Subject: Right-hand prosthesis worked by the wrist

We are the limb-fitting service of a regional health authority, preparing a tender for a right prosthetic hand driven by the wearer's own wrist. It is for people without fingers or thumb who keep part of the palm and a sound wrist. We fit about 200 a year. It must be a cheap product, because hands are broken and outgrown. Wearers differ, so a small batch in another size must not need new tooling.

Our reference wearer's wrist is 48 mm wide and 44 mm thick over a thin sleeve. The forearm grows to about 68 mm across, 105 mm behind the wrist. The remaining palm is 40 mm wide and 18 mm thick, and ends 55 mm ahead of the wrist axis. The wrist bends from 30° back to 20° past straight, with 4 N m in comfort and 6 N m at most.

The other hand measures 80 mm over the knuckles and 165 mm from wrist axis to middle fingertip. Please match both within a tenth. Nothing may reach further than 160 mm behind the wrist, so that the elbow bends freely. The mass limit is 250 g.

In comfort, the wearer should hold a full half-litre bottle (0.5 kg, 65 mm across), upright or palm down, and pinch small things with 3 N. The four fingertips together must stand 15 N, and the whole hand the full wrist effort.

It is worn daily between 0 and 40 °C, with rain and splashes. Materials meant to lie against the skin need ISO 10993 evidence. Our technicians assemble and repair with hand tools, and must be able to set the closing point on the wearer's arm.

**Design reasoning**

**What the wrist has to deliver**

The only input is 30° of wrist travel from back to straight, plus 20° for a harder grip. The bottle weighs 0.5 × 9.81 = 4.9 N. The fingertip load is 15 / 4 = 3.75 N each. Full effort is 6 N m, and it loads everything between cuff and fingertips.

**1. Cords close the digits, elastics open them**

Rigid links over the wrist would need a pivot at every hinge, on knuckles that stand at different heights and angles. A cord only needs a channel. Each digit gets a 1 mm nylon closing cord under its pivots and a 1.5 mm elastic over them.

One cord with a balance bar would share the force evenly, but it adds moving parts over the wrist and does not set each digit separately. I use five separate cords. The price is that a finger which touches first takes more than its share.

**2. The cords cross 26 to 29 mm from the wrist axis**

The middle cord leaves the palm about 28 mm ahead of the axis and 26.7 mm above it, and enters the cuff 11.5 mm behind and 29.9 mm above. Straightening the wrist stretches that gap from about 24 to 40 mm, a draw of 16 mm. At a 20 mm lever the draw would be 0.52 × 20 = 10.5 mm, too little to shut a finger, and the cord would run inside the 22 mm half-thickness of the wrist. At 20° past straight the middle cord's lever is still 25 mm.

Averaged over the five cords, the lever is about 28 mm with the wrist straight and 24 mm at 20° past. At 4 N m and straight they carry 4 / 0.028 = 143 N together, 29 N each if they share equally. The worst case is 6 N m at 20° past straight: 6 / 0.024 = 250 N, or 50 N each.

**3. The cord travel goes to the knuckle and the end hinge**

A finger has three hinges, with stops at 85, 90 and 50°. At each one the channel turns down to the stop face on a 3.5 mm radius, so a shut hinge forms one smooth arc. The knuckle takes 2 × 7.33 − 3.5 × 1.48 = 9.5 mm of cord and the end hinge 4.3 mm, 13.8 mm in all. The middle hinge gets the rest.

To make the middle hinge close last, its elastic runs 5.3 mm over the pivot, against 4.5 mm at the knuckle and 4.0 mm at the end. This gives a hook and a pinch but no tight fist.

On a straight finger, 29 N × 4.9 mm / 65 mm gives about 2.2 N at the pad, before friction and elastic. That is little on smooth plastic, so each tip carries a 1.5 mm nitrile rubber grip.

**4. The knuckles stand on an arch**

Each finger turns on a 6.4 mm tongue between two 2.8 mm lugs, 7 mm apart. The snap pin is 14.6 mm long, but only 9 mm is free between the middle and ring fingers' lugs. With the knuckles in one straight row, the pin could not go in. The middle knuckle therefore stands 7 mm higher than the ring knuckle and 3.4 mm further forward, and its pin passes over. The ring finger's pin passes in front of the little finger's lugs.

**5. The thumb faces the fingers**

A thumb beside the fingers could only hook. This one stands 56° down from the palm and closes on two parallel hinges, with stops at 45 and 55°. Its cord runs 8 and 6.8 mm below the pivots, because one thumb has to oppose four fingers. The two hinges take 6.78 + 7.36 = 14.1 mm of cord. The thumb then waits at its stops in the index finger's way, so the pads still meet if a cord is slightly off.

**6. Two wrist clips carry the full effort**

The cuff's ears lie inside the palm's, 49 mm apart for the 48 mm wrist. At worst the cords pull the palm back with 250 N, and the wearer presses its floor, 43.5 mm ahead of the axis, with 6 / 0.0435 = 138 N. The two are nearly square to each other and add up to about 290 N, or 145 N per clip. The joint between the ears lies short of the slit, where the section is 47 mm²: 3.1 MPa in shear. The middle of the palm's eye is 3.3 mm further out, so bending adds 145 × 3.3 / 44 = 11 MPa. The head sits flush, since the wrist is right beside it.

**7. The cords end in hitches that slide**

A screw tensioner would add hardware to every hand. Instead, six channels in the cuff leave five webs of 2.8 mm. Each cord goes round its web and back to a taut-line hitch on itself, over the wrist. Sliding the hitch 2 mm takes up 1 mm of cord, by hand and on the arm.

**8. The shell follows the limb**

The cuff's bore flares by 7° from a 24.5 mm radius, with 3 mm of foam inside and two 25 mm hook-and-loop straps. The remaining palm is strapped to a 4.5 mm floor with a foam pad, because that floor takes the push that drives the hand.

**9. Print the rigid pieces**

There are nine shapes of shell and digit. At 200 hands a year, moulds for nine shapes, and again for every other size, would not pay. Filament printing needs none and also forms the curved channels.

**Making**
- Palm and cuff: PLA, printed upright on supports so that the cord channels run upward.
- Digit segments: PLA, printed on their flat gripping faces so that the layers run along the cord's pull.
- Snap pins and clips: PETG, solid, printed on a flat so that the prongs bend along the layers.
- Pads and grips: cut from foam and rubber sheet, self-adhesive.
- Bought: cord, elastic and three straps. There is no wiring.

**Assembly**
1. Clear supports, channels and bores.
2. Pin each digit together with joint pins; stick on its grip.
3. Stick in both foam pads.
4. Pin the middle, ring, little and index fingers to the palm in that order, then the thumb.
5. Slide the cuff's ears between the palm's and press in both clips from inside.
6. Thread the elastics and tie them at about 2 N.
7. Thread the closing cords and tie the hitches with the wrist 30° back and the digits open.
8. Thread the straps; set the hitches with the wrist straight.

For service the pins come out in reverse order. A spare slim pin and a spare clip go with each hand.

**Check against the brief**
- Hand size: met. 94.2 + 27 + 24 + 21.6 = 167 mm to the fingertip, 81 mm over the palm's knuckles and about 85 mm over the finger roots.
- Length behind the wrist: met, 143 mm.
- Reference limb: to be tried on. The ears are 49 mm apart, and 68.7 mm remains inside the foam at 105 mm. At the foam's front edge only about 48 mm remains, so the arm compresses it there. The palm strap's ring is 41 mm wide inside and leaves 18.8 mm over the pad; a wider palm needs a larger print.
- Mass: about 200 g estimated; to be weighed.
- Bottle: to be tested. At 4 N m I estimate a hold of 8 N along it and 6.5 N palm down, against 4.9 N.
- Pinch: to be tested. I estimate 3.5 N at 3 N m, with the wrist 10° past straight.
- 15 N on four fingertips: to be tested. I expect a lug to tear across its layers at about 11 N per straight finger, against 3.75 N.
- Full effort: not shown yet. At the joint the clips see 3.1 MPa in shear and 11 MPa in bending, against roughly 45 MPa for PETG. Their slit part, and a cord that takes more than its 50 N share, are still to be worked out; the whole hand is to be tested.
- 0 to 40 °C: to be tested. PLA softens from about 55 °C, but can creep under a steady pull below that. It must not be left in a hot car. Wet wear is to be tested, and so is the cords' life over their 3.5 mm bends in daily use.
- Skin contact: certificates for foam, straps, PLA and PETG still to be collected, since the cuff is bare behind its pad and the clips' heads face the wrist.
- Hand tools: met, as pins and clips snap in and cords are tied.
- Setting on the arm: the hitches slide by hand, but whether they hold in smooth nylon at 50 N of cord pull is to be tested; if they slip, they need more turns or another knot.
- Other sizes without tooling: met, if a small batch's foam and rubber are cut with a knife and not with a new die.
- Cost: not costed.

**Weak spots still open**
- A side knock above roughly 15 N at a fingertip should bend a slim pin. It may tear a lug first, which costs the palm, so the 2.8 mm lugs must be strengthened before release until the pin gives first.
- Thin handles need a foam sleeve.
- There is no lock, so the wearer holds the grip. At 4 N m the palm pad presses with 92 N / 975 mm² = 0.09 MPa, which limits long holds. Your clinicians have yet to say how long the skin may bear that; if it is too short, the pad must grow.

design.py (build123d, millimetres) builds the pieces and their assembly, and ends with product, the parts list, where each made piece names the folder of its shop programs. Part 1 of 2:

FILE: design.py
"""Wrist-driven printed prosthetic hand (right): five cords close the digits, five elastics open them."""
import math
from itertools import accumulate

from build123d import *

# In every piece X runs across toward the little finger, Y toward the fingertips and Z out of the back.
# A digit's segment has its origin on its rear pivot; palm and gauntlet have theirs on the wrist axis.

# ---- Fits ----
PLAY = 0.3  # beside a tongue, and on a pivot's diameter
END_PLAY = 0.3  # under the barbs of a snap pin
KEYWAY_PLAY = 0.1  # over the barbs, on their way in
GAP = 0.4  # round a cheek
SEAT = 0.5  # round a tongue: it turns on its pin, clear of its socket, which only backs it up in a knock
LEAD = 0.4  # lead-in chamfers
BUTT = 0.05  # between the stop faces of a straight digit
FAR = 60  # length of a cut that goes right through
UP, DOWN = (0, 0, 1), (0, 0, -1)

# ---- Snap pins: shank, across its flats, head width, thickness and corner radius, grip, barbs, tip, slit ----
# Each prong can close by more than twice the 0.3 mm that its barb catches, so a pin also snaps into a bore that prints 0.2 small.
SLIM_PIN = dict(d=4.4, flats=3.8, head=5.6, head_t=1.6, corner=1.2, grip=11.4, barb=5.3, barb_l=1.6, barb_w=1.6, tip=3.9, slit=1.4, slit_l=6.6)
JOINT_PIN = dict(d=4, flats=3.4, head=5.2, head_t=1.2, corner=1.2, grip=10.8, barb=4.9, barb_l=1.4, barb_w=1.6, tip=3.6, slit=1.3, slit_l=6.1)
# A clip's flats lie off its axis: the broad one is on the print bed, and the palm's eye turns on the round side opposite
WRIST_CLIP = dict(d=8, flats=7.1, off_axis=0.35, head=9.6, head_t=1.4, corner=0.4, grip=8.5, barb=9, barb_l=3.6, barb_w=4,
                  tip=6.6, slit=3.2, slit_l=8.8, mouth=4.8)  # a flush head, and tapered prongs that a thumb snaps in without cracking them
KEY_ANGLE = 90  # pins stand with their heads upright, so that both prongs take the cords' pull edgewise
CLIP_ANGLE = -60  # the clips' slits lie along the sum of that pull and of the wearer's push on the palm, and their round sides face it

# ---- Cords ----
CORD, CORD_WAY = 1, 2  # closing cord and its channel
ELASTIC, ELASTIC_WAY = 1.5, 2.2  # opening cord and its channel
KNOT = 3.2  # stop knot of a cord or an elastic
HITCH, HITCH_LENGTH, HITCH_AT = 3, 5, 9  # the sliding hitch that sets a closing cord, and how far ahead of the gauntlet's panel it lies
LOOP_WAY = 2.2  # the gauntlet's channels, which take two strands side by side
CORD_BEND, ELASTIC_BEND = 5, 3  # radius of the bends in the palm's channels
MOUTH_BEND, MOUTH_WAY = 3.5, 1.9  # at a hinge, a cord's channel also turns down to its stop face: radius and width of that bend
GROOVE = 2.6  # width of the groove round a tongue

# ---- Hinges: flexion in degrees, tongue width and radius, cheek radius, height of the elastic's channel and depth of the cord's ----
# The hinge with the greatest ratio of the cord's lever to the elastic's bends first, and runs on to its stop. In a finger that is the
# knuckle, where the cord passes under the eye, then the end, and last the middle; in the thumb the root, then the outer hinge.
KNUCKLE = dict(flex=85, tongue=6.4, eye=4.4, cheek=4.4, above=4.5, below=4.5)
MIDDLE = dict(flex=90, tongue=6.4, eye=4.9, cheek=4.3, above=5.3, below=4.6)
END = dict(flex=50, tongue=6.4, eye=4, cheek=4.1, above=4, below=4.4)
# Both of the thumb's hinges stop where its pad stands in the index finger's way.
THUMB_ROOT = dict(KNUCKLE, flex=45, below=8)
THUMB_OUTER = dict(MIDDLE, flex=55, cheek=5.4, below=6.8)
LUG = 2.8  # thickness of a knuckle lug
LUG_IN = KNUCKLE["tongue"] / 2 + PLAY
LUG_OUT = LUG_IN + LUG
PIN_ROOM = 3.5  # radius that a hood leaves free round its pin
HOOD_SLOPE = 0.45  # a hood's lower edge rises so much toward the rear

# ---- Fingers. Rows: y, half width, underside, back, height of the widest line, fullness of the back ----
BASE_LENGTH, MIDDLE_LENGTH = 27, 24
LITTLE_BASE_LENGTH, LITTLE_MIDDLE_LENGTH = 24, 22
BASE_ROWS = [(-6, 7.7, -8, 9.5, 2.8, 2), (1, 8.2, -8.4, 9.5, 2.6, 1.9), (9, 8.7, -8.6, 9.2, 2, 1.75),
             (19, 8, -8.3, 8.5, 1.4, 1.7), (33, 7.4, -7.6, 7.6, 1.2, 1.7)]
MIDDLE_ROWS = [(-9, 8.1, -7.4, 8.5, 1.2, 1.8), (3, 8, -7.6, 8.1, 1.1, 1.75), (14, 7.6, -7.6, 7.5, 0.9, 1.8), (30, 7, -7.2, 7, 0.7, 1.9)]
TIP_ROWS = [(1, 3.9, -6.6, 6.2, 0.6, 2), (4.5, 5.6, -7.3, 6.9, 0.6, 2), (8.5, 6.8, -7.7, 7, 0.6, 1.9), (15, 6, -7.7, 6.2, 0.3, 1.9)]
TIP_END = 21.6
BASE_FLAT, MIDDLE_FLAT, TIP_FLAT = -7.7, -6.8, -6.4  # flat gripping faces, which lie on the print bed
# Seams in plan, from the middle outward, measured from their pivot
PEAK = [(0, 0.5), (2.5, -0.4), (4.9, -2.7)]
HOOD = [(0, 0.5 + BUTT), (2.6, 0.1), (4.9, -2), (7, -4.6)]
NOSE = [(0, 2.6), (1.5, 1.8), (3.3, -0.7), (5.2, -4.7), (6.4, -8.6)]
ARCH = [(0, 2.6 + BUTT), (2.3, 1.9), (4.5, -0.2), (6.2, -4.2), (6.9, -8.1)]
HORNS = [(0, 2.3), (2.6, 2.8), (4.6, 3.8), (6.1, 4), (7.4, 3.3)]
EGG = [(0, 2.3 + BUTT), (2.6, 3), (4.8, 4.6), (6.6, 6.4)]
TUNNEL = 4  # the tunnel that joins a tip's two openings and buries its knots
TIP_TUNNEL = [(0, 6.2, 9.4), (0, 9.2, 6.2), (0, 12, 3.9), (0, 15.5, 3.2), (0, 24, 4)]
TIP_CORD = [(0, 0, -END["below"]), (0, 5, -4.1), (0, 12.5, -2.4), (0, 18.2, 2.4)]
TIP_ELASTIC = [(0, -1, END["above"]), (0, 11, END["above"])]
# The rubber pad under a tip: its seat, where it starts, where it curls up round the tip, by what radius and arc, and its width
GRIP, GRIP_CORNER = 1.5, 2  # thickness and corner radius
FINGER_GRIP = dict(flat=TIP_FLAT, start=6.5, curl=13.8, radius=6.2, arc=85, width=7)

# ---- Thumb ----
THUMB_LENGTH, THUMB_END = 37.5, 23.5
THUMB_ROWS = [(-4, 12.3, -11, 9.8, 3.6, 1.9), (9, 10.5, -11.2, 9.5, 2.4, 1.75), (20, 9.2, -11.1, 9.2, 1.5, 1.7),
              (30, 8.7, -10.8, 9, 1, 1.7), (44, 8.6, -10.4, 8.4, 1, 1.7)]
THUMB_TIP_ROWS = [(-8, 8.8, -9.6, 8.6, 0.8, 2), (0.5, 10.2, -10.2, 8.8, 0.8, 1.9), (9, 9.2, -10.6, 8.3, 0.6, 1.8), (16, 7.6, -10.4, 6.8, 0.2, 1.9)]
THUMB_FLAT, THUMB_TIP_FLAT = -10.2, -9
THUMB_GRIP = dict(flat=THUMB_TIP_FLAT, start=11, curl=13.4, radius=8.3, arc=105, width=9)
THUMB_GRIP_TURN = 25  # the thumb swings in from the side, so its pad is turned to face the index finger's
THUMB_GRIP_PLACE = Pos(0, THUMB_TIP_ROWS[-1][0]) * Rot(0, 0, -THUMB_GRIP_TURN) * Pos(0, -THUMB_TIP_ROWS[-1][0])
THUMB_PEAK = [(0, 3.7), (2.8, 3.1), (6, 0.6), (9.8, -3.8)]
THUMB_PEAK_EDGE = 4.7  # height of the peak's blunt lower edge over the pivot
SKIRT = [(0, 3.7 + BUTT), (2.8, 3.2), (6.2, 1), (10.3, -3.2)]
SKIRT_SWEEP = 7.4  # radius through which the skirt's points swing
THUMB_NOSE = [(0, 4.8), (2.9, 3.4), (5.2, -0.5), (7, -4.7), (7.7, -7.3)]
THUMB_NOTCH = [(0, 4.8 + BUTT), (2.6, 5.9), (4.6, 6), (5.5, 4.9), (7.2, 0), (8.2, -6.8)]
THUMB_TUNNEL = [(0, 8.5, 3.4), (0, 13.5, 5.3), (0, 22, 8.4)]
THUMB_TIP_CORD = [(0, 2, -THUMB_OUTER["below"]), (0, 6.5, -6.2), (0, 10.8, -2.4), (0, 12.4, 3.8)]
THUMB_TIP_ELASTIC = [(0, 1, THUMB_OUTER["above"]), (0, 9.6, 3.9)]

# ---- Wrist ----
# The hand is strung with the wrist back and is shut when it is straight. The cords then pass 29 mm from the axis, and still 25 mm
# when a hard grip stretches them by 20 degrees more: clear of the collar, and of the skin at 22 mm.
WRIST_BACK = 30
EAR_RADIUS = 12.3
EAR_INSIDE, EAR_FACE = 24.5, 27.5  # faces of a gauntlet ear: at this scale the cuff fits a wrist up to 48 wide in its sleeve
EAR_HUB = 7.5  # radius of the flat hub on its outer face, which backs the seat of the clip's head
CLIP_SEAT = EAR_INSIDE + WRIST_CLIP["head_t"]
CLIP_LEAD = 0.6  # chamfer at the mouth of that seat
CLIP_CATCH = CLIP_SEAT + WRIST_CLIP["grip"] - END_PLAY
CLIP_RECESS = 11.4  # the flat on which the barbs catch: sunk on the thumb side, a low boss on the thinner ear
LANE_PITCH = 5
LANES = {name: (k - 2) * LANE_PITCH for k, name in enumerate(("thumb", "index", "middle", "ring", "little"))}  # x of each cord on the gauntlet
MOUTHS = dict(thumb=(-17.5, 23.5), index=(-9, 25.8), middle=(-3, 26.7), ring=(4, 26.6), little=(11, 25.4))  # x and z where it leaves the palm

# ---- Palm; all heights ----
# Knuckle pivots: x, y, z and the turn of each finger. They stand on an arch, so that each pin slides in past the next pair of lugs.
KNUCKLES = dict(index=(-35.4, 92.2, 10.5, 3), middle=(-14, 94.2, 13.5, 0), ring=(7.6, 90.8, 6.5, -4), little=(30.7, 82.3, 4.5, -6))
# The front edge between the peaks
VALLEYS = [(-44.2, 83), (-42.3, 86.6), (-27.6, 87.5), (-24.8, 87.3), (-21.6, 88.9), (-6.4, 88.5),
           (-1.6, 85.8), (15.2, 84), (20.2, 78.8), (23, 78.1), (37.3, 76.2), (40, 71)]
# The thumb stands down from a boss under the bulge, and its pad faces the fingers.
THUMB_PIVOT = (-44, 31, -11)
THUMB_OUT, THUMB_DOWN, THUMB_ROLL = 92, 56, 45
THUMB_BOSS = [(-17, 7.5, -8.5, 5, 0, 2), (-8, 9.6, -11.2, 9.6, 2, 2), (5, 9.8, -11.4, 9.6, 2.8, 1.8)]  # rows as for a digit
# Rows: y; thumb side: outline, crease x and z, thumb bulge; crown x and z;
# far side: crease x and z, outline; underside; height of the ridges
PALM_ROWS = [
    (-14, -30.6, -30.2, 0, 0, 0, 23, 31.4, 3.5, 31.9, -15, 0),
    (-6, -35.6, -35.1, 0.3, 0.3, 0, 26.2, 33.2, 5.8, 33.9, -15, 0),
    (2, -39.3, -38.7, 1.2, 1.3, 0, 28.8, 33.7, 8.2, 34.4, -15, 0),
    (10, -41.3, -40.5, 2.8, 3.2, 0, 30.5, 33.7, 10.6, 34.3, -15, 0),
    (17, -42.1, -41.1, 4.4, 7.6, 0, 31.3, 34.2, 12.6, 35.2, -15.2, 0),
    (24, -42.4, -41.2, 6.2, 10.8, -0.4, 31.7, 35.1, 14.4, 37.7, -15.5, 0),
    (32, -42.4, -41.2, 8.2, 7.6, -1, 31.7, 36.1, 15.7, 39.9, -15.5, 0),
    (40, -42.4, -40.9, 11.2, 3.1, -1.5, 31.1, 36.8, 16.2, 41, -15.5, 0),
    (48, -42.4, -39.6, 14.4, 0.2, -2, 30, 37, 15.8, 41.3, -15.3, 0.1),
    (57, -42.5, -39.2, 16, 0, -4, 28.1, 36.9, 14.4, 40.6, -14, 0.6),
    (67, -43.1, -40.5, 15.6, 0, -7, 25.7, 36.6, 11.8, 39, -11, 1.6),
    (77, -43.2, -42.4, 14, 0, -11, 23, 37.2, 8.3, 37.7, -7, 2.8),
    (87, -43.3, -42.9, 12.9, 0, -14, 20.4, 37.6, 6.2, 38, -4, 3.8),
    (97, -43.3, -42.9, 12.4, 0, -14, 18, 37.6, 5, 38, -3, 4.2)]
DOME = 48  # the arc that the back of the palm spans to each side, degrees
FLANK, FLANK_STEEP = 3.5, 2.6  # the flank under a crease: least height, and height for each mm that it stands out
RIDGE_WIDTH, RIDGE_FAN = 9, dict(index=0.12, middle=0.1, little=-0.12)  # ridges behind the knuckles, and how they run inward
PALM_FLOOR, FLOOR_THICK = -12.5, 4.5  # the wearer's palm is strapped down on this floor, and presses on it
WRIST_ARCH = [(-28.9, -15), (-28.3, -5), (-27.2, 5), (-24.5, 12.4), (-20.2, 18.6), (-14.9, 23.5), (-8.4, 26.9),
              (0, 28.4), (7.7, 27), (14.3, 22.9), (20.6, 16), (25.4, 8.4), (28.2, -1), (29.6, -15)]
PALM_EAR = [(-4, 16), (-9.6, 7), (-EAR_RADIUS, 0), (-9.5, -6.4), (-2, -10.6), (8, -13)]  # from the side
RIM_WIDTH, RIM_DROP, RIM_EDGE = 4.2, 2, 1.2  # bevel round the arch: width and drop at its apex, width at the ears
PANEL_SIDES = [[(-26, 99), (-25.7, 78), (-24.5, 64.3), (-22.4, 54.2), (-19.8, 48.2)],
               [(17.8, 47.4), (19.9, 57.3), (21.6, 69.3), (21.2, 99)]]
PANEL_REAR = [(-16, 45.2), (-11.9, 44.7), (-6.5, 45.9), (-1.8, 47.1), (3.7, 45.9), (10.5, 44.2), (15.2, 45)]
# Sunk panel: y; middle rib: x and z of its foot, crest, other foot; ring rib likewise
PANEL_ROWS = [
    (42, -13.7, 25, -9.1, 28.4, -4.4, 26.4, -1.1, 26.4, 5.9, 28.2, 13, 23.8),
    (57, -16.5, 22.6, -10.6, 26.7, -4.8, 23.6, -1.4, 23.4, 6.4, 25.4, 14.1, 20.4),
    (71, -19.3, 19.8, -12.1, 24.9, -4.9, 20.2, -1.5, 19.6, 6.8, 22.1, 15.2, 16.4),
    (84, -21.3, 16.8, -13.3, 23.2, -4.8, 16.4, -1.2, 15, 7.3, 18.6, 16.1, 12.2),
    (97, -23, 15, -14.2, 21.7, -4.7, 14, -1, 12, 7.9, 15.6, 17, 9.4)]
FLUTE_LIP = 0.7  # the outer flutes sweep up into the panel's walls, and leave so much of them
FLUTE_GROOVE = (1.2, 0.7)  # width and depth of the groove along the middle flute
# Behind each knuckle: three points of its curved slot, then the deep and the shallow end of its oval hole
TIE_OFFS = dict(
    index=[(-35, 83.9), (-32.9, 79.2), (-29.2, 76.4), (-30.6, 71.4), (-27.3, 67.6)],
    middle=[(-13.7, 85.7), (-14.5, 81), (-16.7, 77.8), (-10.6, 74.1), (-9.7, 69.2)],
    ring=[(7.5, 82.7), (9.9, 79.6), (11.8, 76.2), (8.6, 70.4), (9.1, 65.4)],
    little=[(29, 77), (26.7, 75.2), (25, 73), (27.9, 69), (24.3, 66.8)])
ROOF_WAYS = dict(  # the bends of each closing cord's channel, which runs as straight as the knuckle block and the roof allow
    index=[(-13, 36, 22.6)], middle=[(-10.6, 65, 17)], ring=[(4.9, 66, 17.7), (4.5, 60, 20.1)],
    little=[(28.6, 62, 10.8), (16, 36, 21.2)], thumb=[(-33, 33.3, 12.3), (-22.5, 26.5, 20.8)])
THUMB_TIE_OFF = [(-42.5, 27, -1.5), (-33.5, 22, 2)]  # bend and knot of the thumb's elastic, inside the bulge
SLOT_WIDTH, SLOT_DEPTH, KNOT_HOLE = 3.2, 3.2, 3.8
KEYHOLES, KEYHOLE_WAIST = ("ring", "little"), 2.6  # these slots are narrower, and start at a round hole as large as a knot's
KNOT_DEPTH, KNOT_RISE = 4.2, 2  # the axis of an oval hole: under the back at its deep end, over it at its shallow end
# Room for the wearer's hand: y, half width, underside, roof, widest line, fullness, middle
ROOM_ROWS = [(-16, 24, -12, 25, 3, 2.4, 0), (10, 27.5, -12, 26.5, 3, 2.4, 0.5), (30, 33, -12.6, 26, 4, 2.4, 2.5),
             (48, 38, -12.6, 23.5, 4.5, 2.5, -0.4), (58, 36.4, -11, 20.5, 4.5, 2.5, -3)]
ROOM_END, ROOM_SKEW = 67, -7  # it ends further forward on the thumb side
ROOF_RADIUS, ROOF_AT, ROOF_SLOPE = 48, (0, 28, 23.4), 11  # the roof under the cord channels
UNDER_OPENING = ([(-28.6, -15), (-26.5, 4.8), (-23, 11.7), (-18.4, 17.3), (-14.8, 20.5)],  # the lower lip, then the opening under the roof
                 [(-15.2, 24.5), (-8.4, 28.6), (0, 30), (8, 28.8), (15.5, 24.5), (22.5, 16), (26.5, 6), (29.2, -15)])
PALM_STRAP, PALM_STRAP_AT, PALM_SLOTS = 20, 43.5, (-20, 24)  # width, y, and x of its slots
PALM_STRAP_TOP, PALM_STRAP_BEND = 15, 14  # height and radius at which it lies over the wearer's hand

BORE, BORE_TAPER = EAR_INSIDE, 7  # inside radius at the wrist axis, and its flare in degrees
BORE_END = [(-108, 37.76), (-122, 37.9), (-144, 36.2)]
COLLAR = [(14, 26.8), (0, 27.6), (-26, 29)]  # y, outside radius
# Raised panel: y, half width, height
PANEL = [(-144, 38.8, 41), (-131, 39.8, 41.9), (-117, 40.7, 42.6), (-103, 40.2, 42.3), (-86, 38.6, 41),
         (-70, 36.8, 39.3), (-53, 35.1, 37.4), (-36, 33.5, 35.5), (-22, 31.7, 33.8), (-4, 28.4, 31.4)]
PANEL_FRONT = [(0, -11.5), (10, -10.7), (16.5, -8.4), (20.5, -6.9), (24.5, -8.8), (28, -13.4), (30.6, -17.8), (33, -22)]
FRONT_NOTCH = [(0, -5.4), (11, -3.4), (17.6, 0.2), (20.8, 4.6), (23.6, 13)]
GAUNTLET_EAR = [(-4, 30), (1.5, 19.5), (8, 9.5), (EAR_RADIUS, 0), (8.5, -7.8), (0, -10.6), (-14, -11.8)]  # from the side
REAR_NOTCH = [(0, -112.5), (6.5, -113.8), (12, -117.6), (17.6, -124), (22.3, -131), (29.3, -143.5)]
HEEL, HEEL_CORNER = -142.6, 5
RELIEF = [(0, -43), (6.6, -45), (13.2, -52), (18.3, -60.5), (21, -71), (22.5, -87), (24.2, -108), (30, -146)]
RELIEF_RIM = 33.5  # height at which the relief has that outline; its walls lean out from the bore's axis
RELIEF_FLOOR = [(-148, 42, 39.3), (-122, 45.4, 40.4), (-104, 45.6, 39.6), (-86, 39.6, 37.5), (-66, 35, 34.8), (-36, 31.1, 31.1)]  # y, half width, height
BLEND, BLEND_SUNK = 4, 0.2  # width of the blend at the foot of the relief's side walls, and how far under the floor it starts
BLEND_ROWS = [(-105, -0.2), (-95, 0.5), (-83, 1.5), (-70, 2.1), (-57, -0.2)]  # y, and its height at the wall
UNDERCUT = [(0, -39.5), (8.5, -41.3), (13.4, -46.5), (15.4, -55), (17.4, -69)]  # the pocket under the relief's rim
LIP = 1.4  # thickness of the rim over that pocket
WAY_END, WAY_FRONT, WAY_REAR = -49, 4, 3.5  # y where the cords' channels end, and their heights over the bore
GAUNTLET_EDGE, EAR_ROOT = -13, -27  # z of the lower edge, and y where an ear runs into it
STRAP, STRAP_THICK, STRAPS_AT = 25, 1.2, (-42, -94)  # hook-and-loop tape, and y of each strap
LAP, LAP_ARC = 0.1, 90  # between two layers of tape, and the arc over which one end lies on the other
STRAP_SLOT, STRAP_SLOT_AT, STRAP_BAR = 3, -2, 2.6  # height and z of a slot, thickness of the bar under it
FOAM = 3
FOREARM_PAD, FOREARM_PAD_ARC = (-20, -106), 160  # its ends in y, and the arc that it lines
PALM_PAD, PALM_PAD_CORNER = (39, 25), 4  # width and length


# ---- Curves and bodies ----
def row_at(rows, y):
    """The row at y, on smooth curves through the given rows."""
    k = max(0, min(len(rows) - 2, sum(r[0] <= y for r in rows) - 1))
    a, b = rows[k], rows[k + 1]
    before, after = rows[max(k - 1, 0)], rows[min(k + 2, len(rows) - 1)]
    h = b[0] - a[0]
    t = (y - a[0]) / h
    slopes = [((b[i] - before[i]) / (b[0] - before[0]), (after[i] - a[i]) / (after[0] - a[0])) for i in range(len(a))]
    return [(1 + 2 * t) * (1 - t) ** 2 * u + t * (1 - t) ** 2 * h * p + t * t * (3 - 2 * t) * v + t * t * (t - 1) * h * q
            for u, v, (p, q) in zip(a, b, slopes)]


def even(rows, count):
    """Rows at even steps, for a loft that doesn't bulge."""
    return [row_at(rows, rows[0][0] + (rows[-1][0] - rows[0][0]) * k / (count - 1)) for k in range(count)]


def curve(points):
    """A spline with evenly numbered points, so that the sections of one loft match."""
    return Edge.make_spline([Vector(p) for p in points], parameters=list(range(len(points))))


def oval(y, half, low, high, mid, full, x=0, full_below=2.5):
    """A closed section across Y; a fullness of 2 is an ellipse, less is a pointed arch."""
    points = []
    for k in range(16):
        s, c = math.sin(k * math.pi / 8), -math.cos(k * math.pi / 8)
        power, rise = (full, high - mid) if c > 0 else (full_below, mid - low)
        reach = (abs(s) ** power + abs(c) ** power) ** (-1 / power)
        points.append(Vector(x + half * s * reach, y, mid + rise * c * reach))
    return Wire([Edge.make_spline(points, periodic=True, parameters=list(range(17)))])


def segment_skin(rows, stretch=1, end=None):
    """The skin of a digit's segment; with end, it closes there like an egg."""
    rows = even([(y * stretch if y > 0 else y, *rest) for y, *rest in rows], 7)
    if end:
        y, half, low, high, mid, full = rows[-1]
        lean = (rows[-2][1] / half - 1) / (y - rows[-2][0])
        for angle in (22, 42, 58, 72, 84):
            run = (end - y) * math.sin(math.radians(angle))
            f = math.cos(math.radians(angle)) * (1 - lean * run)
            rows.append((y + run, half * f, mid + (low - mid) * f, mid + (high - mid) * f, mid, full))
    return Solid.make_loft([oval(*row) for row in rows])


def pipe(points, d):
    """A round channel through points."""
    if len(points) == 2:
        way = Vector(points[1]) - Vector(points[0])
        return Solid.make_cylinder(d / 2, way.length, Plane(points[0], z_dir=way))
    path, across, rings = Edge.make_spline([Vector(p) for p in points]), Vector(1, 0, 0), []
    count = 2 * len(points)
    for k in range(count + 1):
        way = path % (k / count)
        across = (across - way * across.dot(way)).normalized()
        rings.append(Wire.make_circle(d / 2, Plane(path @ (k / count), x_dir=across, z_dir=way)))
    return Solid.make_loft(rings)


def eased(points, radius):
    """A cord's way in straight runs and round bends."""
    with BuildLine() as way:
        FilletPolyline(*points, radius=radius)
    return way.wire()


def bent_pipe(points, d, radius):
    """A round channel along such a way."""
    path = eased(points, radius)
    return Solid.sweep(Face(Wire.make_circle(d / 2, Plane(path @ 0, z_dir=path % 0))), path)


def mirrored(half):
    """A whole symmetric outline from its right half."""
    return [(-u, v) for u, v in half[:0:-1]] + half


def seam(half, side, y=0, reach=14, length=FAR):
    """In plan, all that lies ahead of (side 1) or behind (side -1) a symmetric seam at y."""
    points = [(u, y + v) for u, v in mirrored(half)]
    edge, far = points[-1][1], y + side * length
    with BuildSketch() as sketch:
        with BuildLine():
            Spline(points)
            Polyline(*dict.fromkeys([points[-1], (reach, edge), (reach, far), (-reach, far), (-reach, edge), points[0]]))
        make_face()
    return sketch.sketch


def flexion_room(hinge, side, y=0, eye=0, rise=0, depth=25):
    """From the side, the wedge under a pivot that a segment ahead of (1) or behind (-1) it gives up. The two wedge faces meet at full flexion."""
    lean = depth * math.tan(math.radians(hinge["flex"] / 2))
    with BuildSketch(Plane.YZ) as sketch:
        with Locations((y, 0)):
            corners = [(0, 0), (side * lean, -depth), (-side * depth, -depth), (-side * depth, rise * depth)]
            Polygon(*corners[::-side], align=None)
            if eye:
                Circle(eye, mode=Mode.SUBTRACT)
    return sketch.sketch


def disc(radius, x0, x1, y=0):
    """A cylinder on a pivot's axis."""
    return Solid.make_cylinder(radius, abs(x1 - x0), Plane((min(x0, x1), y, 0), x_dir=DOWN, z_dir=(1, 0, 0)))


def spindle(outline, y=0):
    """A body of revolution on a pivot's axis, from the right half of its outline as (x, radius)."""
    points = [(-x, y, -r) for x, r in outline[::-1]] + [(x, y, -r) for x, r in outline]
    return Solid.revolve(Face(Wire.make_polygon(points)), 360, Axis((0, y, 0), (1, 0, 0)))


def tongue(hinge, y=0):
    """A tongue's eye, chamfered so that it finds its fork."""
    half, eye = hinge["tongue"] / 2, hinge["eye"]
    return spindle([(half - LEAD, eye), (half, eye - LEAD), (half, 0)], y)


def tongue_bore(hinge, pin, y=0):
    """The bore in which a pin runs, countersunk at both ends, and the grooves for its barbs."""
    half, radius = hinge["tongue"] / 2, (pin["d"] + PLAY) / 2
    return [spindle([(half - LEAD, radius), (half + 0.1, radius + LEAD + 0.1), (half + 0.1, 0)], y), pin_place(pin, y) * keyways(pin, pin["grip"])]


def funnel(mouth, inward, d):
    """The eased mouth of a cord's channel."""
    way = Vector(inward).normalized()
    return Solid.make_cone(d / 2 + 2 * LEAD, d / 2 - LEAD, 3, Plane(mouth - way, z_dir=way))


def cheeks(radius, inner, outer=14, y=0):
    """A disc on each side of a tongue."""
    return [disc(radius, side * inner, side * outer, y) for side in (1, -1)]


def tongue_groove(hinge, side, y=0):
    """The groove in which the elastic wraps round the free half of a tongue."""
    floor = hinge["above"] - ELASTIC / 2 - 0.1
    with BuildSketch(Plane.YZ) as sketch:
        with Locations((y, 0)):
            Circle(hinge["eye"] + 0.2)
            Circle(floor, mode=Mode.SUBTRACT)
        with Locations((y + side * 5, 0)):
            Rectangle(10, 12, mode=Mode.INTERSECT)
    return sketch.sketch


def head_seat(pin):
    """Where a pin's head bears, measured from the middle of its hinge."""
    return (pin["head_t"] + pin["grip"] - END_PLAY + pin["barb_l"]) / 2 - pin["head_t"]


def pin_place(pin, y=0, side=1):
    """A pin in its hinge, with its head on that side."""
    return Pos(side * head_seat(pin), y, 0) * Rot(KEY_ANGLE, 0, 0) * Rot(0, 0, 90 * side)


def keyways(pin, length):
    """Two shallow grooves along a pin's bore, on its unloaded sides, through which the barbs pass freely."""
    across, wide = pin["barb"] + KEYWAY_PLAY, pin["barb_w"] + PLAY
    return Solid.make_box(across, length, wide, Plane((-across / 2, 0, -wide / 2)))


def pin_seat(pin, place, depth=5):
    """The keyed recess for a pin's head, and its bore, which ends in the recess where its barbs open. They only snap through the far side."""
    shank, barb, end = (pin["d"] + PLAY) / 2, pin["barb"] / 2 + PLAY, pin["grip"] - END_PLAY
    with BuildPart() as seat:
        with BuildSketch(Plane.XZ) as recess:
            with Locations((0, pin.get("off_axis", 0))):
                RectangleRounded(pin["head"] + PLAY, pin["flats"] + PLAY, pin["corner"] + PLAY / 2)
        extrude(amount=depth)
        with BuildSketch():
            Polygon((0, 0), (shank, 0), (shank, end), (barb, end), (barb, end + depth), (0, end + depth), align=None)
        revolve(axis=Axis.Y)
        if "off_axis" in pin:  # a clip's broad flat bears on a flat in the bore, and a chamfer leads it in
            split(bisect_by=Plane.XY.offset(pin["off_axis"] - (pin["flats"] + PLAY) / 2))
            extrude(Pos(0, CLIP_LEAD - pin["head_t"]) * recess.sketch, amount=depth / 2, taper=-45)
        add(keyways(pin, pin["grip"] / 2))
    return place * seat.part


def cord_mouth(hinge):
    """How far from its pivot the cord leaves a segment."""
    return hinge["below"] * math.tan(math.radians(hinge["flex"] / 2))


def mouth_corner(hinge):
    """How far from its pivot the channel turns down, so that its bend ends on the stop face."""
    half = math.radians(hinge["flex"] / 2)
    return cord_mouth(hinge) + MOUTH_BEND * (math.tan(half) - math.tan(half / 2))


def round_lip(hinge, side, inside, y=0):
    """The bend in which a cord slides at a shut hinge, on the segment ahead of (1) or behind (-1) its pivot; the two make one arc.
    inside is a point further along the channel."""
    half = math.radians(hinge["flex"] / 2)
    corner = Vector(0, y + side * mouth_corner(hinge), -hinge["below"])
    inward, out = (Vector(inside) - corner).normalized(), Vector(0, -side * math.cos(half), -math.sin(half))
    return bent_pipe([corner + inward * 2, corner, corner + out * 3], MOUTH_WAY, MOUTH_BEND)


def cord_ways(first, second, length):
    """The channels of elastic and cord through a segment, from one hinge to the next. The cord's begins just past the rear pivot."""
    rear, front = Vector(0, mouth_corner(first), -first["below"]), Vector(0, length - mouth_corner(second), -second["below"])
    spot = lambda y: rear + (front - rear) * ((y - rear.Y) / (front.Y - rear.Y))
    return [pipe([(0, -1, first["above"]), (0, length + 5, second["above"])], ELASTIC_WAY),
            pipe([spot(2), spot(length + 1)], CORD_WAY), round_lip(first, 1, front), round_lip(second, -1, rear, length)]


# ---- Pins ----
def snap_pin(d, flats, head, head_t, corner, grip, barb, barb_l, barb_w, tip, slit, slit_l, mouth=None, off_axis=0):
    """A slit pin along Y with two flats and a barb on each prong; the underside of its head is at the origin. The slit may widen to a mouth."""
    length = grip + barb_l
    with BuildPart() as pin:
        with BuildSketch():
            with BuildLine():
                Polyline((tip / 2, length), (0, length), (0, grip), (barb / 2, grip), (barb / 2, grip + barb_l / 5))
                SagittaArc((barb / 2, grip + barb_l / 5), (tip / 2, length), -(barb - tip) / 14)
            make_face()
        revolve(axis=Axis.Y)
        Box(2 * head, 3 * length, barb_w, mode=Mode.INTERSECT)
        with BuildSketch():
            Polygon((0, 0), (d / 2, 0), (d / 2, grip + barb_l / 4), (tip / 2 - 0.1, length), (0, length), align=None)
        revolve(axis=Axis.Y)
        with Locations((0, 0, off_axis)):
            Box(2 * head, 3 * length, flats, mode=Mode.INTERSECT)
        with BuildSketch(Plane.XZ):
            with Locations((0, off_axis)):
                RectangleRounded(head, flats, corner)
        extrude(amount=head_t)
        with BuildSketch():
            with Locations((0, length)):
                SlotOverall(2 * slit_l, slit, rotation=90)
            if mouth:
                root = length - slit_l + slit / 2
                Polygon((-slit / 2, root), (slit / 2, root), (mouth / 2, length), (-mouth / 2, length), align=None)
        extrude(amount=flats, both=True, mode=Mode.SUBTRACT)
    return pin.part


def make_slim_pin():
    return snap_pin(**SLIM_PIN)


def make_joint_pin():
    return snap_pin(**JOINT_PIN)


def make_wrist_clip():
    return snap_pin(**WRIST_CLIP)


# ---- Digits ----
def root_segment(skin, flat, length, hood, nose, root, outer):
    """The first segment of a digit: a hood over a tongue at the palm, a nose over a tongue at the far end."""
    with BuildPart() as part:
        add(skin)
        split(bisect_by=Plane.XY.offset(flat))
        extrude(seam(hood, 1), amount=FAR, both=True, mode=Mode.INTERSECT)
        extrude(Plane.XY.offset(-GAP) * seam(nose, 1, length), amount=FAR, dir=UP, mode=Mode.SUBTRACT)
        extrude(flexion_room(root, 1, rise=HOOD_SLOPE), amount=FAR, both=True, mode=Mode.SUBTRACT)
        extrude(flexion_room(outer, -1, length), amount=FAR, both=True, mode=Mode.SUBTRACT)
        # Slots for the palm's lugs, and room for the pin's ends under the hood
        slot = root["cheek"] + GAP
        for side in (1, -1):
            with BuildSketch(Plane.YZ.offset(side * root["tongue"] / 2)):
                with Locations((slot, slot)):
                    RectangleRounded(20, 20, slot, align=Align.MAX)
            extrude(amount=side * (LUG + 2 * PLAY), mode=Mode.SUBTRACT)
        add(cheeks(PIN_ROOM, LUG_OUT), mode=Mode.SUBTRACT)
        add(cheeks(outer["cheek"] + GAP, outer["tongue"] / 2, y=length), mode=Mode.SUBTRACT)
        # Tongues, with their bores and grooves
        for hinge, y, pin, side in ((root, 0, SLIM_PIN, -1), (outer, length, JOINT_PIN, 1)):
            add(tongue(hinge, y))
            add(tongue_bore(hinge, pin, y), mode=Mode.SUBTRACT)
            extrude(tongue_groove(hinge, side, y), amount=GROOVE / 2, both=True, mode=Mode.SUBTRACT)
        add(cord_ways(root, outer, length), mode=Mode.SUBTRACT)
    return part.part


def forked(skin, flat, notch, hinge):
    """A skin with a fork at its rear: two cheeks that carry a joint pin and sweep back along the nose."""
    inner = hinge["tongue"] / 2 + PLAY
    with BuildPart() as room:
        extrude(Plane.XY.offset(-GAP) * seam(notch, -1), amount=FAR, dir=UP)
        extrude(flexion_room(hinge, 1), amount=FAR, both=True)
        add(cheeks(hinge["cheek"], inner, 13), mode=Mode.SUBTRACT)
        add(disc(hinge["eye"] + SEAT, -inner, inner))
    with BuildPart() as part:
        add(skin)
        split(bisect_by=Plane.XY.offset(flat))
        add(room.part, mode=Mode.SUBTRACT)
        add(pin_seat(JOINT_PIN, pin_place(JOINT_PIN), depth=7), mode=Mode.SUBTRACT)
    return part.part


def middle_segment(length):
    """A finger's middle segment, forked at both ends."""
    inner = END["tongue"] / 2 + PLAY
    with BuildPart() as part:
        add(forked(segment_skin(MIDDLE_ROWS, length / MIDDLE_LENGTH), MIDDLE_FLAT, ARCH, MIDDLE))
        extrude(seam(HORNS, 1, length), amount=FAR, both=True, mode=Mode.SUBTRACT)
        extrude(flexion_room(END, -1, length, eye=END["cheek"]), amount=FAR, both=True, mode=Mode.SUBTRACT)
        add(disc(END["eye"] + SEAT, -inner, inner, length), mode=Mode.SUBTRACT)
        add(pin_seat(JOINT_PIN, pin_place(JOINT_PIN, length)), mode=Mode.SUBTRACT)
        add(cord_ways(MIDDLE, END, length), mode=Mode.SUBTRACT)
    return part.part


def make_finger_base():
    return root_segment(segment_skin(BASE_ROWS), BASE_FLAT, BASE_LENGTH, HOOD, NOSE, KNUCKLE, MIDDLE)


def make_little_base():
    return root_segment(segment_skin(BASE_ROWS, LITTLE_BASE_LENGTH / BASE_LENGTH), BASE_FLAT, LITTLE_BASE_LENGTH, HOOD, NOSE, KNUCKLE, MIDDLE)


def make_finger_middle():
    return middle_segment(MIDDLE_LENGTH)


def make_little_middle():
    return middle_segment(LITTLE_MIDDLE_LENGTH)


def grip_band(thickness, flat, start, curl, radius, arc, **_):
    """From the side, a band on a pad's seat, which runs along the tip's flat and curls up round its end."""
    with BuildSketch(Plane.YZ) as band:
        with BuildLine():
            ends = []
            for r in (radius, radius + thickness):
                bend = CenterArc((curl, flat + radius), r, -90, arc)
                ends.append((Line((start, flat + radius - r), bend @ 0) @ 0, bend @ 1))
            for inner, outer in zip(*ends):
                Line(inner, outer)
        make_face()
    return band.sketch


def grip_pad(sizes):
    """A strip of soft rubber with round corners."""
    with BuildPart() as pad:
        extrude(grip_band(GRIP, **sizes), amount=sizes["width"] / 2, both=True)
        fillet(pad.edges().filter_by(lambda edge: abs(edge.length - GRIP) < 0.01), GRIP_CORNER)
    return pad.part


def make_finger_grip():
    return grip_pad(FINGER_GRIP)


def make_thumb_grip():
    return grip_pad(THUMB_GRIP)


def make_fingertip():
    with BuildPart() as part:
        add(segment_skin(TIP_ROWS, end=TIP_END))
        split(bisect_by=Plane.XY.offset(TIP_FLAT))
        extrude(grip_band(3 * GRIP, **FINGER_GRIP), amount=FAR, both=True, mode=Mode.SUBTRACT)
        extrude(seam(EGG, 1), amount=FAR, both=True, mode=Mode.INTERSECT)
        extrude(flexion_room(END, 1), amount=FAR, both=True, mode=Mode.SUBTRACT)
        add(cheeks(END["cheek"] + GAP, END["tongue"] / 2), mode=Mode.SUBTRACT)
        add(tongue(END))
        add(tongue_bore(END, JOINT_PIN), mode=Mode.SUBTRACT)
        extrude(tongue_groove(END, -1), amount=GROOVE / 2, both=True, mode=Mode.SUBTRACT)
        for points, d in ((TIP_TUNNEL, TUNNEL), (TIP_CORD, CORD_WAY), (TIP_ELASTIC, ELASTIC_WAY)):
            add(pipe(points, d), mode=Mode.SUBTRACT)
        add(round_lip(END, 1, TIP_CORD[1]), mode=Mode.SUBTRACT)
    return part.part


def make_thumb_base():
    with BuildPart() as part:
        add(root_segment(segment_skin(THUMB_ROWS), THUMB_FLAT, THUMB_LENGTH, SKIRT, THUMB_NOSE, THUMB_ROOT, THUMB_OUTER))
        # Under the long nose the groove is open up to the channel, so that the elastic sinks onto the tongue as the tip bends
        with BuildSketch(Plane.YZ):
            with Locations((THUMB_LENGTH, 0)):
                Rectangle(2 * THUMB_OUTER["eye"], THUMB_OUTER["above"], align=Align.MIN)
                Circle(THUMB_OUTER["eye"], mode=Mode.SUBTRACT)
        extrude(amount=GROOVE / 2, both=True, mode=Mode.SUBTRACT)
    return part.part


def make_thumb_tip():
    with BuildPart() as part:
        add(forked(segment_skin(THUMB_TIP_ROWS, end=THUMB_END), THUMB_TIP_FLAT, THUMB_NOTCH, THUMB_OUTER))
        extrude(THUMB_GRIP_PLACE * grip_band(3 * GRIP, **THUMB_GRIP), amount=FAR, both=True, mode=Mode.SUBTRACT)
        for points, d in ((THUMB_TUNNEL, TUNNEL + 0.6), (THUMB_TIP_CORD, CORD_WAY), (THUMB_TIP_ELASTIC, ELASTIC_WAY)):
            add(pipe(points, d), mode=Mode.SUBTRACT)
        add(round_lip(THUMB_OUTER, 1, THUMB_TIP_CORD[1]), mode=Mode.SUBTRACT)
    return part.part


# ---- Palm ----
ROOTS = {name: Pos(x, y, z) * Rot(0, 0, turn) for name, (x, y, z, turn) in KNUCKLES.items()}
ROOTS["thumb"] = Pos(THUMB_PIVOT) * Rot(0, 0, THUMB_OUT) * Rot(-THUMB_DOWN, 0, 0) * Rot(0, -THUMB_ROLL, 0)
ROOT_HINGES = {name: KNUCKLE for name in KNUCKLES} | dict(thumb=THUMB_ROOT)
PIN_SIDE = dict(index=-1, middle=1, ring=1, little=1, thumb=1)  # the side from which each slim pin goes in
ROOT_PINS = {name: root * pin_place(SLIM_PIN, 0, PIN_SIDE[name]) for name, root in ROOTS.items()}
CLIPS = [Pos(side * CLIP_SEAT, 0, 0) * Rot(CLIP_ANGLE, 0, 0) * Rot(0, 0, -90 * side) for side in (-1, 1)]


def at(place, *point):
    return (place * Pos(*point)).position


def dome_points(y, left, left_x, left_z, bulge, crown_x, crown_z, right_x, right_z, right, under, ridge):
    """x and z across the back of the palm, from crease to crease."""
    arc, points = math.radians(DOME), []
    for k in range(-10, 11):
        t = abs(k) / 10
        edge_x, edge_z = (left_x, left_z) if k < 0 else (right_x, right_z)
        x = crown_x + (edge_x - crown_x) * math.sin(arc * t) / math.sin(arc)
        z = crown_z - (crown_z - edge_z) * (1 - math.cos(arc * t)) / (1 - math.cos(arc))
        for name, fan in RIDGE_FAN.items():
            knuckle_x, knuckle_y, *_ = KNUCKLES[name]
            off = abs(x - knuckle_x - fan * (knuckle_y - y)) / RIDGE_WIDTH
            z += ridge * math.cos(min(off, 1) * math.pi / 2) ** 2
        points.append((x - bulge * t ** 4 * (k < 0), z))
    return points


def palm_section(row):
    """A domed back, a flank under each crease, and a rounded underside."""
    y, left, _, _, bulge, *_, right, under, _ = row
    back = [Vector(x, y, z) for x, z in dome_points(*row)]
    flank = lambda crease, x: Vector(x, y, crease.Z - FLANK - FLANK_STEEP * abs(x - crease.X))
    wide_left, wide_right = flank(back[0], left - bulge), flank(back[-1], right)
    belly = [wide_right]
    for k in range(1, 10):
        c, s = math.cos(k * math.pi / 10), math.sin(k * math.pi / 10)
        wide = wide_right if c > 0 else wide_left
        reach = (abs(c) ** 2.8 + s ** 2.8) ** (-1 / 2.8)
        belly.append(Vector(abs(c) * reach * wide.X, y, wide.Z + (under - wide.Z) * s * reach))
    side = lambda wide, crease: curve([crease, Vector(0.7 * wide.X + 0.3 * crease.X, y, (wide.Z + crease.Z) / 2), wide])
    return Wire([curve(back), side(wide_right, back[-1]), curve(belly + [wide_left]), side(wide_left, back[0])])


def rib_points(x0, z0, x1, z1, x2, z2):
    """x and z over a rib, from foot to foot."""
    shoulder = lambda x, z: ((x + x1) / 2, z + 0.69 * (z1 - z))
    return [(x0, z0), shoulder(x0, z0), (x1, z1), shoulder(x2, z2), (x2, z2)]


def panel_section(row):
    """The room above two ribs, the grooved flute between them, and a hollow flute on each side."""
    y, (wide, deep) = row[0], FLUTE_GROOVE
    first, second = ([Vector(x, y, z) for x, z in rib_points(*sizes)] for sizes in (row[1:7], row[7:]))
    flutes = []
    for foot, side in zip((first[0], second[-1]), PANEL_SIDES):
        x = row_at(sorted((v, u) for u, v in side), y)[1]
        lip = Vector(x, y, row_at(dome_points(*row_at(PALM_ROWS, y)), x)[1] - FLUTE_LIP)
        out, rise = Vector(lip.X - foot.X, 0, 0), Vector(0, 0, lip.Z - foot.Z)
        flutes.append([foot + out * t + rise * t ** 3 for t in (0, 0.3, 0.6, 0.9, 1.2)])
    left, right = flutes[0][-1], flutes[1][-1]
    groove = [first[-1], second[0] - Vector(wide, 0, 0), second[0] - Vector(wide / 2, 0, deep), second[0]]
    corners = [right, Vector(right.X, y, 45), Vector(left.X, y, 45), left]
    lines = lambda points: [Edge.make_line(a, b) for a, b in zip(points, points[1:])]
    return Wire([curve(first), *lines(groove), curve(second), curve(flutes[1]), *lines(corners), curve(flutes[0][::-1])])


def on_back(x, y, depth=0):
    """The point at that depth under the back of the palm, or under its sunk panel."""
    if y > PANEL_REAR[3][1] and PANEL_SIDES[0][2][0] < x < PANEL_SIDES[1][2][0]:
        row = row_at(PANEL_ROWS, y)
        points = [(-28, row[2]), *rib_points(*row[1:7]), *rib_points(*row[7:]), (24, row[12])]
    else:
        points = dome_points(*row_at(PALM_ROWS, y))
    return Vector(x, y, row_at(points, x)[1] - depth)


def arch_rim():
    """The cut that bevels the wrist arch, widest at its apex."""
    arch, sections = Edge.make_spline([Vector(p) for p in WRIST_ARCH]), []
    for k in range(13):
        spot, way = arch @ (0.02 + 0.08 * k), arch % (0.02 + 0.08 * k)
        out = Vector(-way.Y, way.X, 0)
        share = math.sin(math.pi * k / 12) ** 3
        width = RIM_EDGE + (RIM_WIDTH - RIM_EDGE) * share
        high = on_back(spot.X + out.X * width, spot.Y + out.Y * width)
        slope = (out * width + Vector(0, 0, RIM_DROP * share - 0.2 * (1 - share))).normalized()
        low = high - slope * (width + 2)
        sections.append(Wire.make_polygon([low, high + slope * 2, low + Vector(0, 0, 12)]))
    return Solid.make_loft(sections)


def wrist_mouth(name):
    """Where a closing cord leaves the palm's arch."""
    x, z = MOUTHS[name]
    return Vector(x, row_at(WRIST_ARCH, x)[1], z)


def palm_cord(name):
    """A closing cord's way from under its knuckle, up into the roof and back to the wrist."""
    root, mouth, hinge = ROOTS[name], wrist_mouth(name), ROOT_HINGES[name]
    depth, back = hinge["below"], cord_mouth(hinge)
    out = Vector((LANES[name] - mouth.X) / 6, -2.5, 0.5)
    return [at(root, 0, 2 - back, -depth), at(root, 0, -mouth_corner(hinge), -depth), *map(Vector, ROOF_WAYS[name]), mouth, mouth + out]


def palm_elastic(name):
    """An elastic's way from over its knuckle, along the slot and under the bridge to its knot."""
    root, height = ROOTS[name], KNUCKLE["above"]
    over = [at(root, 0, 4.5, height), at(root, 0, -4, height)]
    if name == "thumb":
        return over + [Vector(p) for p in THUMB_TIE_OFF]
    first, middle, last, knot, _ = TIE_OFFS[name]
    return over + [on_back(*first, 2.8), on_back(*middle, 2.6), on_back(*last, 2.6), on_back(*knot, KNOT_DEPTH - 1)]


def knot_hole(name):
    """The deep end of the hole that holds an elastic's knot, and a point outside it."""
    if name == "thumb":
        *_, bend, knot = palm_elastic(name)
        return knot + (bend - knot) * 0.2, knot * 2 - bend
    *_, knot, tail = TIE_OFFS[name]
    deep = on_back(*knot, KNOT_DEPTH)
    return deep, deep + (on_back(*tail, -KNOT_RISE) - deep) * 1.5


def thumb_room():
    """What the thumb sweeps through at its boss: the peak stops it when open, and the wedge under the pivot when shut."""
    _, half, _, high, mid, full = THUMB_ROWS[0]
    half += 2 * PLAY
    with BuildPart() as room:
        extrude(Face(oval(0, half + 1, -high, high + 2, mid, full)), amount=20, both=True)
        extrude(seam(THUMB_PEAK, 1, reach=half, length=20), amount=FAR, dir=UP, mode=Mode.INTERSECT)
        extrude(flexion_room(THUMB_ROOT, -1, depth=3 - THUMB_FLAT), amount=half, both=True)
        with BuildSketch(Plane.YZ):
            Circle(THUMB_ROOT["eye"] + SEAT)
            Rectangle(2 * THUMB_ROOT["eye"], THUMB_PEAK_EDGE, align=Align.MIN)
        extrude(amount=half, both=True)
        add(cheeks(SKIRT_SWEEP, LUG_OUT + PLAY, half))
    return ROOTS["thumb"] * room.part


def lugs():
    """The pair of lugs at a knuckle."""
    with BuildPart() as pair:
        for side in (1, -1):
            with BuildSketch(Plane.YZ.offset(side * LUG_IN)):
                Circle(KNUCKLE["cheek"])
                Rectangle(6, 2 * KNUCKLE["cheek"], align=(Align.MAX, Align.CENTER))
            extrude(amount=side * LUG)
        chamfer([edge for edge in pair.edges().filter_by(GeomType.CIRCLE) if abs(edge.center().X) < LUG_IN + 0.1], LEAD)
    return pair.part

def make_palm():
    """The shell over the wearer's hand, with the knuckles, the thumb's seat and the outer ears of the wrist."""
    face = EAR_FACE + GAP
    with BuildPart() as palm:
        add(Solid.make_loft([palm_section(row) for row in even(PALM_ROWS, 16)]))
        split(bisect_by=Plane.XY.offset(PALM_FLOOR))
        add(ROOTS["thumb"] * segment_skin(THUMB_BOSS))
        # Sunk panel with its ribs and flutes
        with BuildSketch(mode=Mode.PRIVATE) as outline:
            with BuildLine():
                Spline(PANEL_SIDES[0] + PANEL_REAR + PANEL_SIDES[1])
                Line(PANEL_SIDES[1][-1], PANEL_SIDES[0][0])
            make_face()
        flutes = Solid.make_loft([panel_section(row) for row in even(PANEL_ROWS, 5)])
        add(extrude(outline.sketch, amount=40, dir=UP, mode=Mode.PRIVATE) & flutes, mode=Mode.SUBTRACT)
        # Scalloped knuckle edge
        peaks = [tuple(at(ROOTS[name], u, v, 0))[:2] for name in KNUCKLES for u, v in mirrored(PEAK)]
        edge = sorted(peaks + VALLEYS)
        with BuildSketch():
            with BuildLine():
                Spline(edge)
                Polyline(edge[-1], (45, 105), (-45, 105), edge[0])
            make_face()
        extrude(amount=FAR, both=True, mode=Mode.SUBTRACT)
        # Wrist arch with its bevel, and the ears
        add(arch_rim(), mode=Mode.SUBTRACT)
        with BuildSketch():
            with BuildLine():
                Spline(WRIST_ARCH)
                Line(WRIST_ARCH[-1], WRIST_ARCH[0])
            make_face()
        extrude(amount=40, dir=UP, mode=Mode.SUBTRACT)
        with BuildSketch(Plane.YZ):
            with BuildLine():
                Spline(PALM_EAR)
                Polyline(PALM_EAR[-1], (PALM_EAR[-1][0], -20), (-20, -20), (-20, PALM_EAR[0][1]), PALM_EAR[0])
            make_face()
        extrude(amount=FAR, both=True, mode=Mode.SUBTRACT)
        # Room for the wearer's hand, open underneath, and for the gauntlet's ears
        add(hand_room(), mode=Mode.SUBTRACT)
        with BuildSketch(Plane.XY.offset(1)):
            with BuildLine():
                Spline(UNDER_OPENING[0])
                Line(UNDER_OPENING[0][-1], UNDER_OPENING[1][0])
                Spline(UNDER_OPENING[1])
                Line(UNDER_OPENING[1][-1], UNDER_OPENING[0][0])
            make_face()
        extrude(amount=20, dir=DOWN, mode=Mode.SUBTRACT)
        add(disc(EAR_RADIUS + 2.5, -face, face), mode=Mode.SUBTRACT)
        add(disc(CLIP_RECESS / 2 + LEAD, face + 2, CLIP_CATCH))
        eye = (WRIST_CLIP["d"] + PLAY) / 2
        add(spindle([(face - 0.1, eye + LEAD + 0.2), (face + LEAD + 0.1, eye), (FAR, eye), (FAR, 0)]), mode=Mode.SUBTRACT)
        add(cheeks(CLIP_RECESS / 2, CLIP_CATCH, FAR), mode=Mode.SUBTRACT)
        # Knuckles and thumb seat
        for name in KNUCKLES:
            extrude(ROOTS[name] * flexion_room(KNUCKLE, -1), amount=12, both=True, mode=Mode.SUBTRACT)
            add(ROOTS[name] * disc(KNUCKLE["eye"] + SEAT, -9, 9), mode=Mode.SUBTRACT)
        add(thumb_room(), mode=Mode.SUBTRACT)
        add([root * lugs() for root in ROOTS.values()])
        add([pin_seat(SLIM_PIN, place, depth=2) for place in ROOT_PINS.values()], mode=Mode.SUBTRACT)
        # Curved slots, oval holes and channels
        for name, (first, middle, last, *_) in TIE_OFFS.items():
            x, y = middle
            across, along = on_back(x + 2, y) - on_back(x - 2, y), on_back(x, y + 2) - on_back(x, y - 2)
            surface = Plane(on_back(x, y), z_dir=across.cross(along))
            arc = [tuple(surface.to_local_coords(on_back(*p)))[:2] for p in (first, middle, last)]
            with BuildSketch(surface):
                SlotArc(Edge.make_three_point_arc(*arc), KEYHOLE_WAIST if name in KEYHOLES else SLOT_WIDTH)
                if name in KEYHOLES:
                    with Locations(arc[0]):
                        Circle(KNOT_HOLE / 2)
            extrude(amount=SLOT_DEPTH, both=True, mode=Mode.SUBTRACT)
        add([pipe(knot_hole(name), KNOT_HOLE) for name in ROOTS], mode=Mode.SUBTRACT)
        for name in ROOTS:
            *way, before, knot = palm_elastic(name)
            add(bent_pipe([*way, before, knot + (knot - before).normalized()], ELASTIC_WAY, ELASTIC_BEND), mode=Mode.SUBTRACT)
        add([bent_pipe(palm_cord(name), CORD_WAY, CORD_BEND) for name in ROOTS], mode=Mode.SUBTRACT)
        add([root * round_lip(ROOT_HINGES[name], -1, at(root.inverse(), *ROOF_WAYS[name][0])) for name, root in ROOTS.items()], mode=Mode.SUBTRACT)
        add([funnel(mouth, mouth - beyond, CORD_WAY + LEAD) for *_, mouth, beyond in map(palm_cord, ROOTS)], mode=Mode.SUBTRACT)
        # Slots for the palm strap
        with BuildSketch(Plane.XY.offset(PALM_FLOOR)):
            with Locations([(x, PALM_STRAP_AT) for x in PALM_SLOTS]):
                SlotOverall(PALM_STRAP + 4, STRAP_SLOT, rotation=90)
        extrude(amount=FLOOR_THICK + 2, both=True, mode=Mode.SUBTRACT)
    return palm.part


ROOF = Pos(ROOF_AT) * Rot(-ROOF_SLOPE, 0, 0) * Pos(0, 0, -ROOF_RADIUS)


def hand_room():
    """The hollow for the wearer's hand, rounded off in front."""
    rows = even(ROOM_ROWS, 7)
    y, half, low, high, mid, full, x = rows[-1]
    for angle in (30, 55, 78):
        f = math.cos(math.radians(angle))
        rows.append((y + (ROOM_END - y) * math.sin(math.radians(angle)), half * f ** 0.5,
                     mid + (low - mid) * f ** 0.7, mid + (high - mid) * f ** 0.7, mid, full, x + ROOM_SKEW * (1 - f)))
    with BuildPart() as room:
        add(Solid.make_loft([oval(*row, full_below=3.5) for row in rows]))
        add(ROOF * Solid.make_cylinder(ROOF_RADIUS, 140, Plane((0, -70, 0), x_dir=DOWN, z_dir=(0, 1, 0))), mode=Mode.INTERSECT)
        split(bisect_by=Plane.XY.offset(PALM_FLOOR + FLOOR_THICK))
    return room.part


# ---- Gauntlet ----
def bore(y):
    """The gauntlet's inside radius."""
    return BORE - y * math.tan(math.radians(BORE_TAPER))


def turned(*runs):
    """A body of revolution about Y whose outline is runs of (y, radius): two points a line, more a spline."""
    runs = [[(0, y, -r) for y, r in run] for run in runs]
    first, last = runs[0][0], runs[-1][-1]
    edges = [Edge.make_spline([Vector(p) for p in run]) if len(run) > 2 else Edge.make_line(*run) for run in runs]
    closing = Wire.make_polygon([last, (0, last[1], 0), (0, first[1], 0), first], close=False)
    return Solid.revolve(Face(Wire(edges + closing.edges())), 360, Axis.Y)


def sleeve(rows, inset=0):
    """A smooth oval body about the forearm."""
    return Solid.make_loft([oval(y, half - inset, inset - half, high - inset, 0, 2, full_below=2) for y, half, high in even(rows, 10)])


def wall_blend(side):
    """The hollow blend between the relief's floor and one of its side walls; it runs out into the floor at both ends."""
    def spot(y, inward, over):
        _, half, high = row_at(RELIEF_FLOOR, y)
        angle = math.atan2(row_at([(v, u) for u, v in RELIEF[::-1]], y)[1], RELIEF_RIM) - inward / high
        radius = over + 1 / math.hypot(math.sin(angle) / half, math.cos(angle) / high)
        return Vector(side * radius * math.sin(angle), y, radius * math.cos(angle))

    sections = []
    for y, high in even(BLEND_ROWS, 9):
        hollow = [spot(y, BLEND * (1 - t), (high + BLEND_SUNK) * t * t - BLEND_SUNK) for t in (0, 0.4, 0.8, 1.2)]
        back = [hollow[-1], spot(y, -0.2 * BLEND, -1), spot(y, BLEND, -1), hollow[0]]
        sections.append(Wire([curve(hollow), *(Edge.make_line(a, b) for a, b in zip(back, back[1:]))]))
    return Solid.make_loft(sections)


def relief():
    """The arched relief, which runs out to the rear, and the pocket under its rim that hides the cords' loops."""
    with BuildPart() as cut:
        rim, outlines = mirrored(RELIEF), []
        run = [0, *accumulate(math.dist(a, b) for a, b in zip(rim, rim[1:]))]
        for z in (18, 48):
            points = [Vector(x * z / RELIEF_RIM, y, z) for x, y in rim]
            outlines.append(Wire([Edge.make_spline(points, parameters=run), Edge.make_line(points[-1], points[0])]))
        add(Solid.make_loft(outlines, ruled=True))
        pocket = seam(UNDERCUT, -1, reach=UNDERCUT[-1][0], length=-UNDERCUT[-1][1] + 1)
        add(extrude(pocket, amount=FAR, dir=UP, mode=Mode.PRIVATE) & sleeve(PANEL, LIP))
        add(sleeve(RELIEF_FLOOR), mode=Mode.SUBTRACT)
        add([wall_blend(side) for side in (1, -1)], mode=Mode.SUBTRACT)
    return cut.part


def cone_shell(inner, outer, y, width, arc=(-180, 180)):
    """A band that follows the bore, between two offsets from it, and between two angles from straight down."""
    front, rear = y + width / 2, y - width / 2
    corners = [(0, front, -bore(front) - inner), (0, rear, -bore(rear) - inner), (0, rear, -bore(rear) - outer), (0, front, -bore(front) - outer)]
    return Solid.revolve(Face(Wire.make_polygon(corners)).rotate(Axis.Y, arc[0]), arc[1] - arc[0], Axis.Y)


def layer(low, high):
    """All that lies between two heights."""
    return Solid.make_box(120, 400, high - low, Plane((-60, -200, low)))


def loop_way(x):
    """A way through the raised panel, from its front edge to the pocket under the relief's rim."""
    spot = lambda y, over: Vector(x, y, math.sqrt((bore(y) + over) ** 2 - x * x))
    return [spot(row_at(mirrored(PANEL_FRONT), x)[1], WAY_FRONT), spot(WAY_END, WAY_REAR)]


def make_gauntlet():
    """The cuff on the forearm, which anchors the closing cords and carries the inner ears of the wrist."""
    with BuildPart() as gauntlet:
        # Raised panel with its lobed front edge, over the collar
        add(sleeve(PANEL))
        extrude(seam(PANEL_FRONT, 1, reach=45), amount=FAR, both=True, mode=Mode.SUBTRACT)
        add(turned(COLLAR))
        add(relief(), mode=Mode.SUBTRACT)
        # Bore for the forearm
        add(turned([(15, bore(15)), BORE_END[0]], BORE_END), mode=Mode.SUBTRACT)
        # Outline from the side: ears, lower edge and heels; then the two notches
        with BuildSketch(Plane.YZ):
            with BuildLine():
                Spline(*GAUNTLET_EAR, (EAR_ROOT, GAUNTLET_EDGE), tangents=[(0.4, -1), (-1, 0)])
                Polyline((EAR_ROOT, GAUNTLET_EDGE), (HEEL + HEEL_CORNER, GAUNTLET_EDGE), (HEEL, GAUNTLET_EDGE + HEEL_CORNER),
                         (HEEL, FAR), (GAUNTLET_EAR[0][0], FAR), GAUNTLET_EAR[0])
            make_face()
        extrude(amount=FAR, both=True, mode=Mode.INTERSECT)
        extrude(seam(FRONT_NOTCH, 1, reach=45), amount=FAR, both=True, mode=Mode.SUBTRACT)
        extrude(seam(REAR_NOTCH, -1, reach=45, length=150), amount=FAR, both=True, mode=Mode.SUBTRACT)
        add(cheeks(EAR_RADIUS + 2, EAR_FACE, FAR), mode=Mode.SUBTRACT)
        # Hubs and seats for the wrist clips, with keyways that let their barbs through
        add(cheeks(EAR_HUB, CLIP_SEAT, EAR_FACE))
        add([pin_seat(WRIST_CLIP, place) for place in CLIPS], mode=Mode.SUBTRACT)
        # Strap slots, with a sunk bar under each so that the strap lies flush
        with BuildSketch(Plane.YZ):
            with Locations([(y, STRAP_SLOT_AT) for y in STRAPS_AT]):
                SlotOverall(STRAP + 4, STRAP_SLOT)
        extrude(amount=FAR, both=True, mode=Mode.SUBTRACT)
        add([cone_shell(STRAP_BAR, 9, y, STRAP + 0.6) & layer(-20, STRAP_SLOT_AT) for y in STRAPS_AT], mode=Mode.SUBTRACT)
        # Six channels leave five webs, and each closing cord is looped round one of them
        for k in range(len(LANES) + 1):
            front, rear = loop_way((k - len(LANES) / 2) * LANE_PITCH)
            add(pipe([front + (front - rear) * 0.04, rear], LOOP_WAY), mode=Mode.SUBTRACT)
            add(funnel(front, rear - front, LOOP_WAY - LEAD), mode=Mode.SUBTRACT)
    return gauntlet.part


# ---- Pads and straps ----
def make_forearm_pad():
    """Foam that lines the gauntlet's bore."""
    flare = math.radians(BORE_TAPER)
    inward = Vector(0, -math.sin(flare), -math.cos(flare)) * FOAM
    front, rear = (Vector(0, y, bore(y)) for y in FOREARM_PAD)
    with BuildPart() as pad:
        section = Face(Wire.make_polygon([front, rear, rear + inward, front + inward]))
        revolve(section.rotate(Axis.Y, -FOREARM_PAD_ARC / 2), Axis.Y, FOREARM_PAD_ARC)
    return pad.part


def make_palm_pad():
    """Foam on the palm's floor, between the strap's slots, where the wearer presses to grip."""
    with BuildPart() as pad:
        with BuildSketch():
            RectangleRounded(*PALM_PAD, PALM_PAD_CORNER)
        extrude(amount=FOAM)
    return pad.part
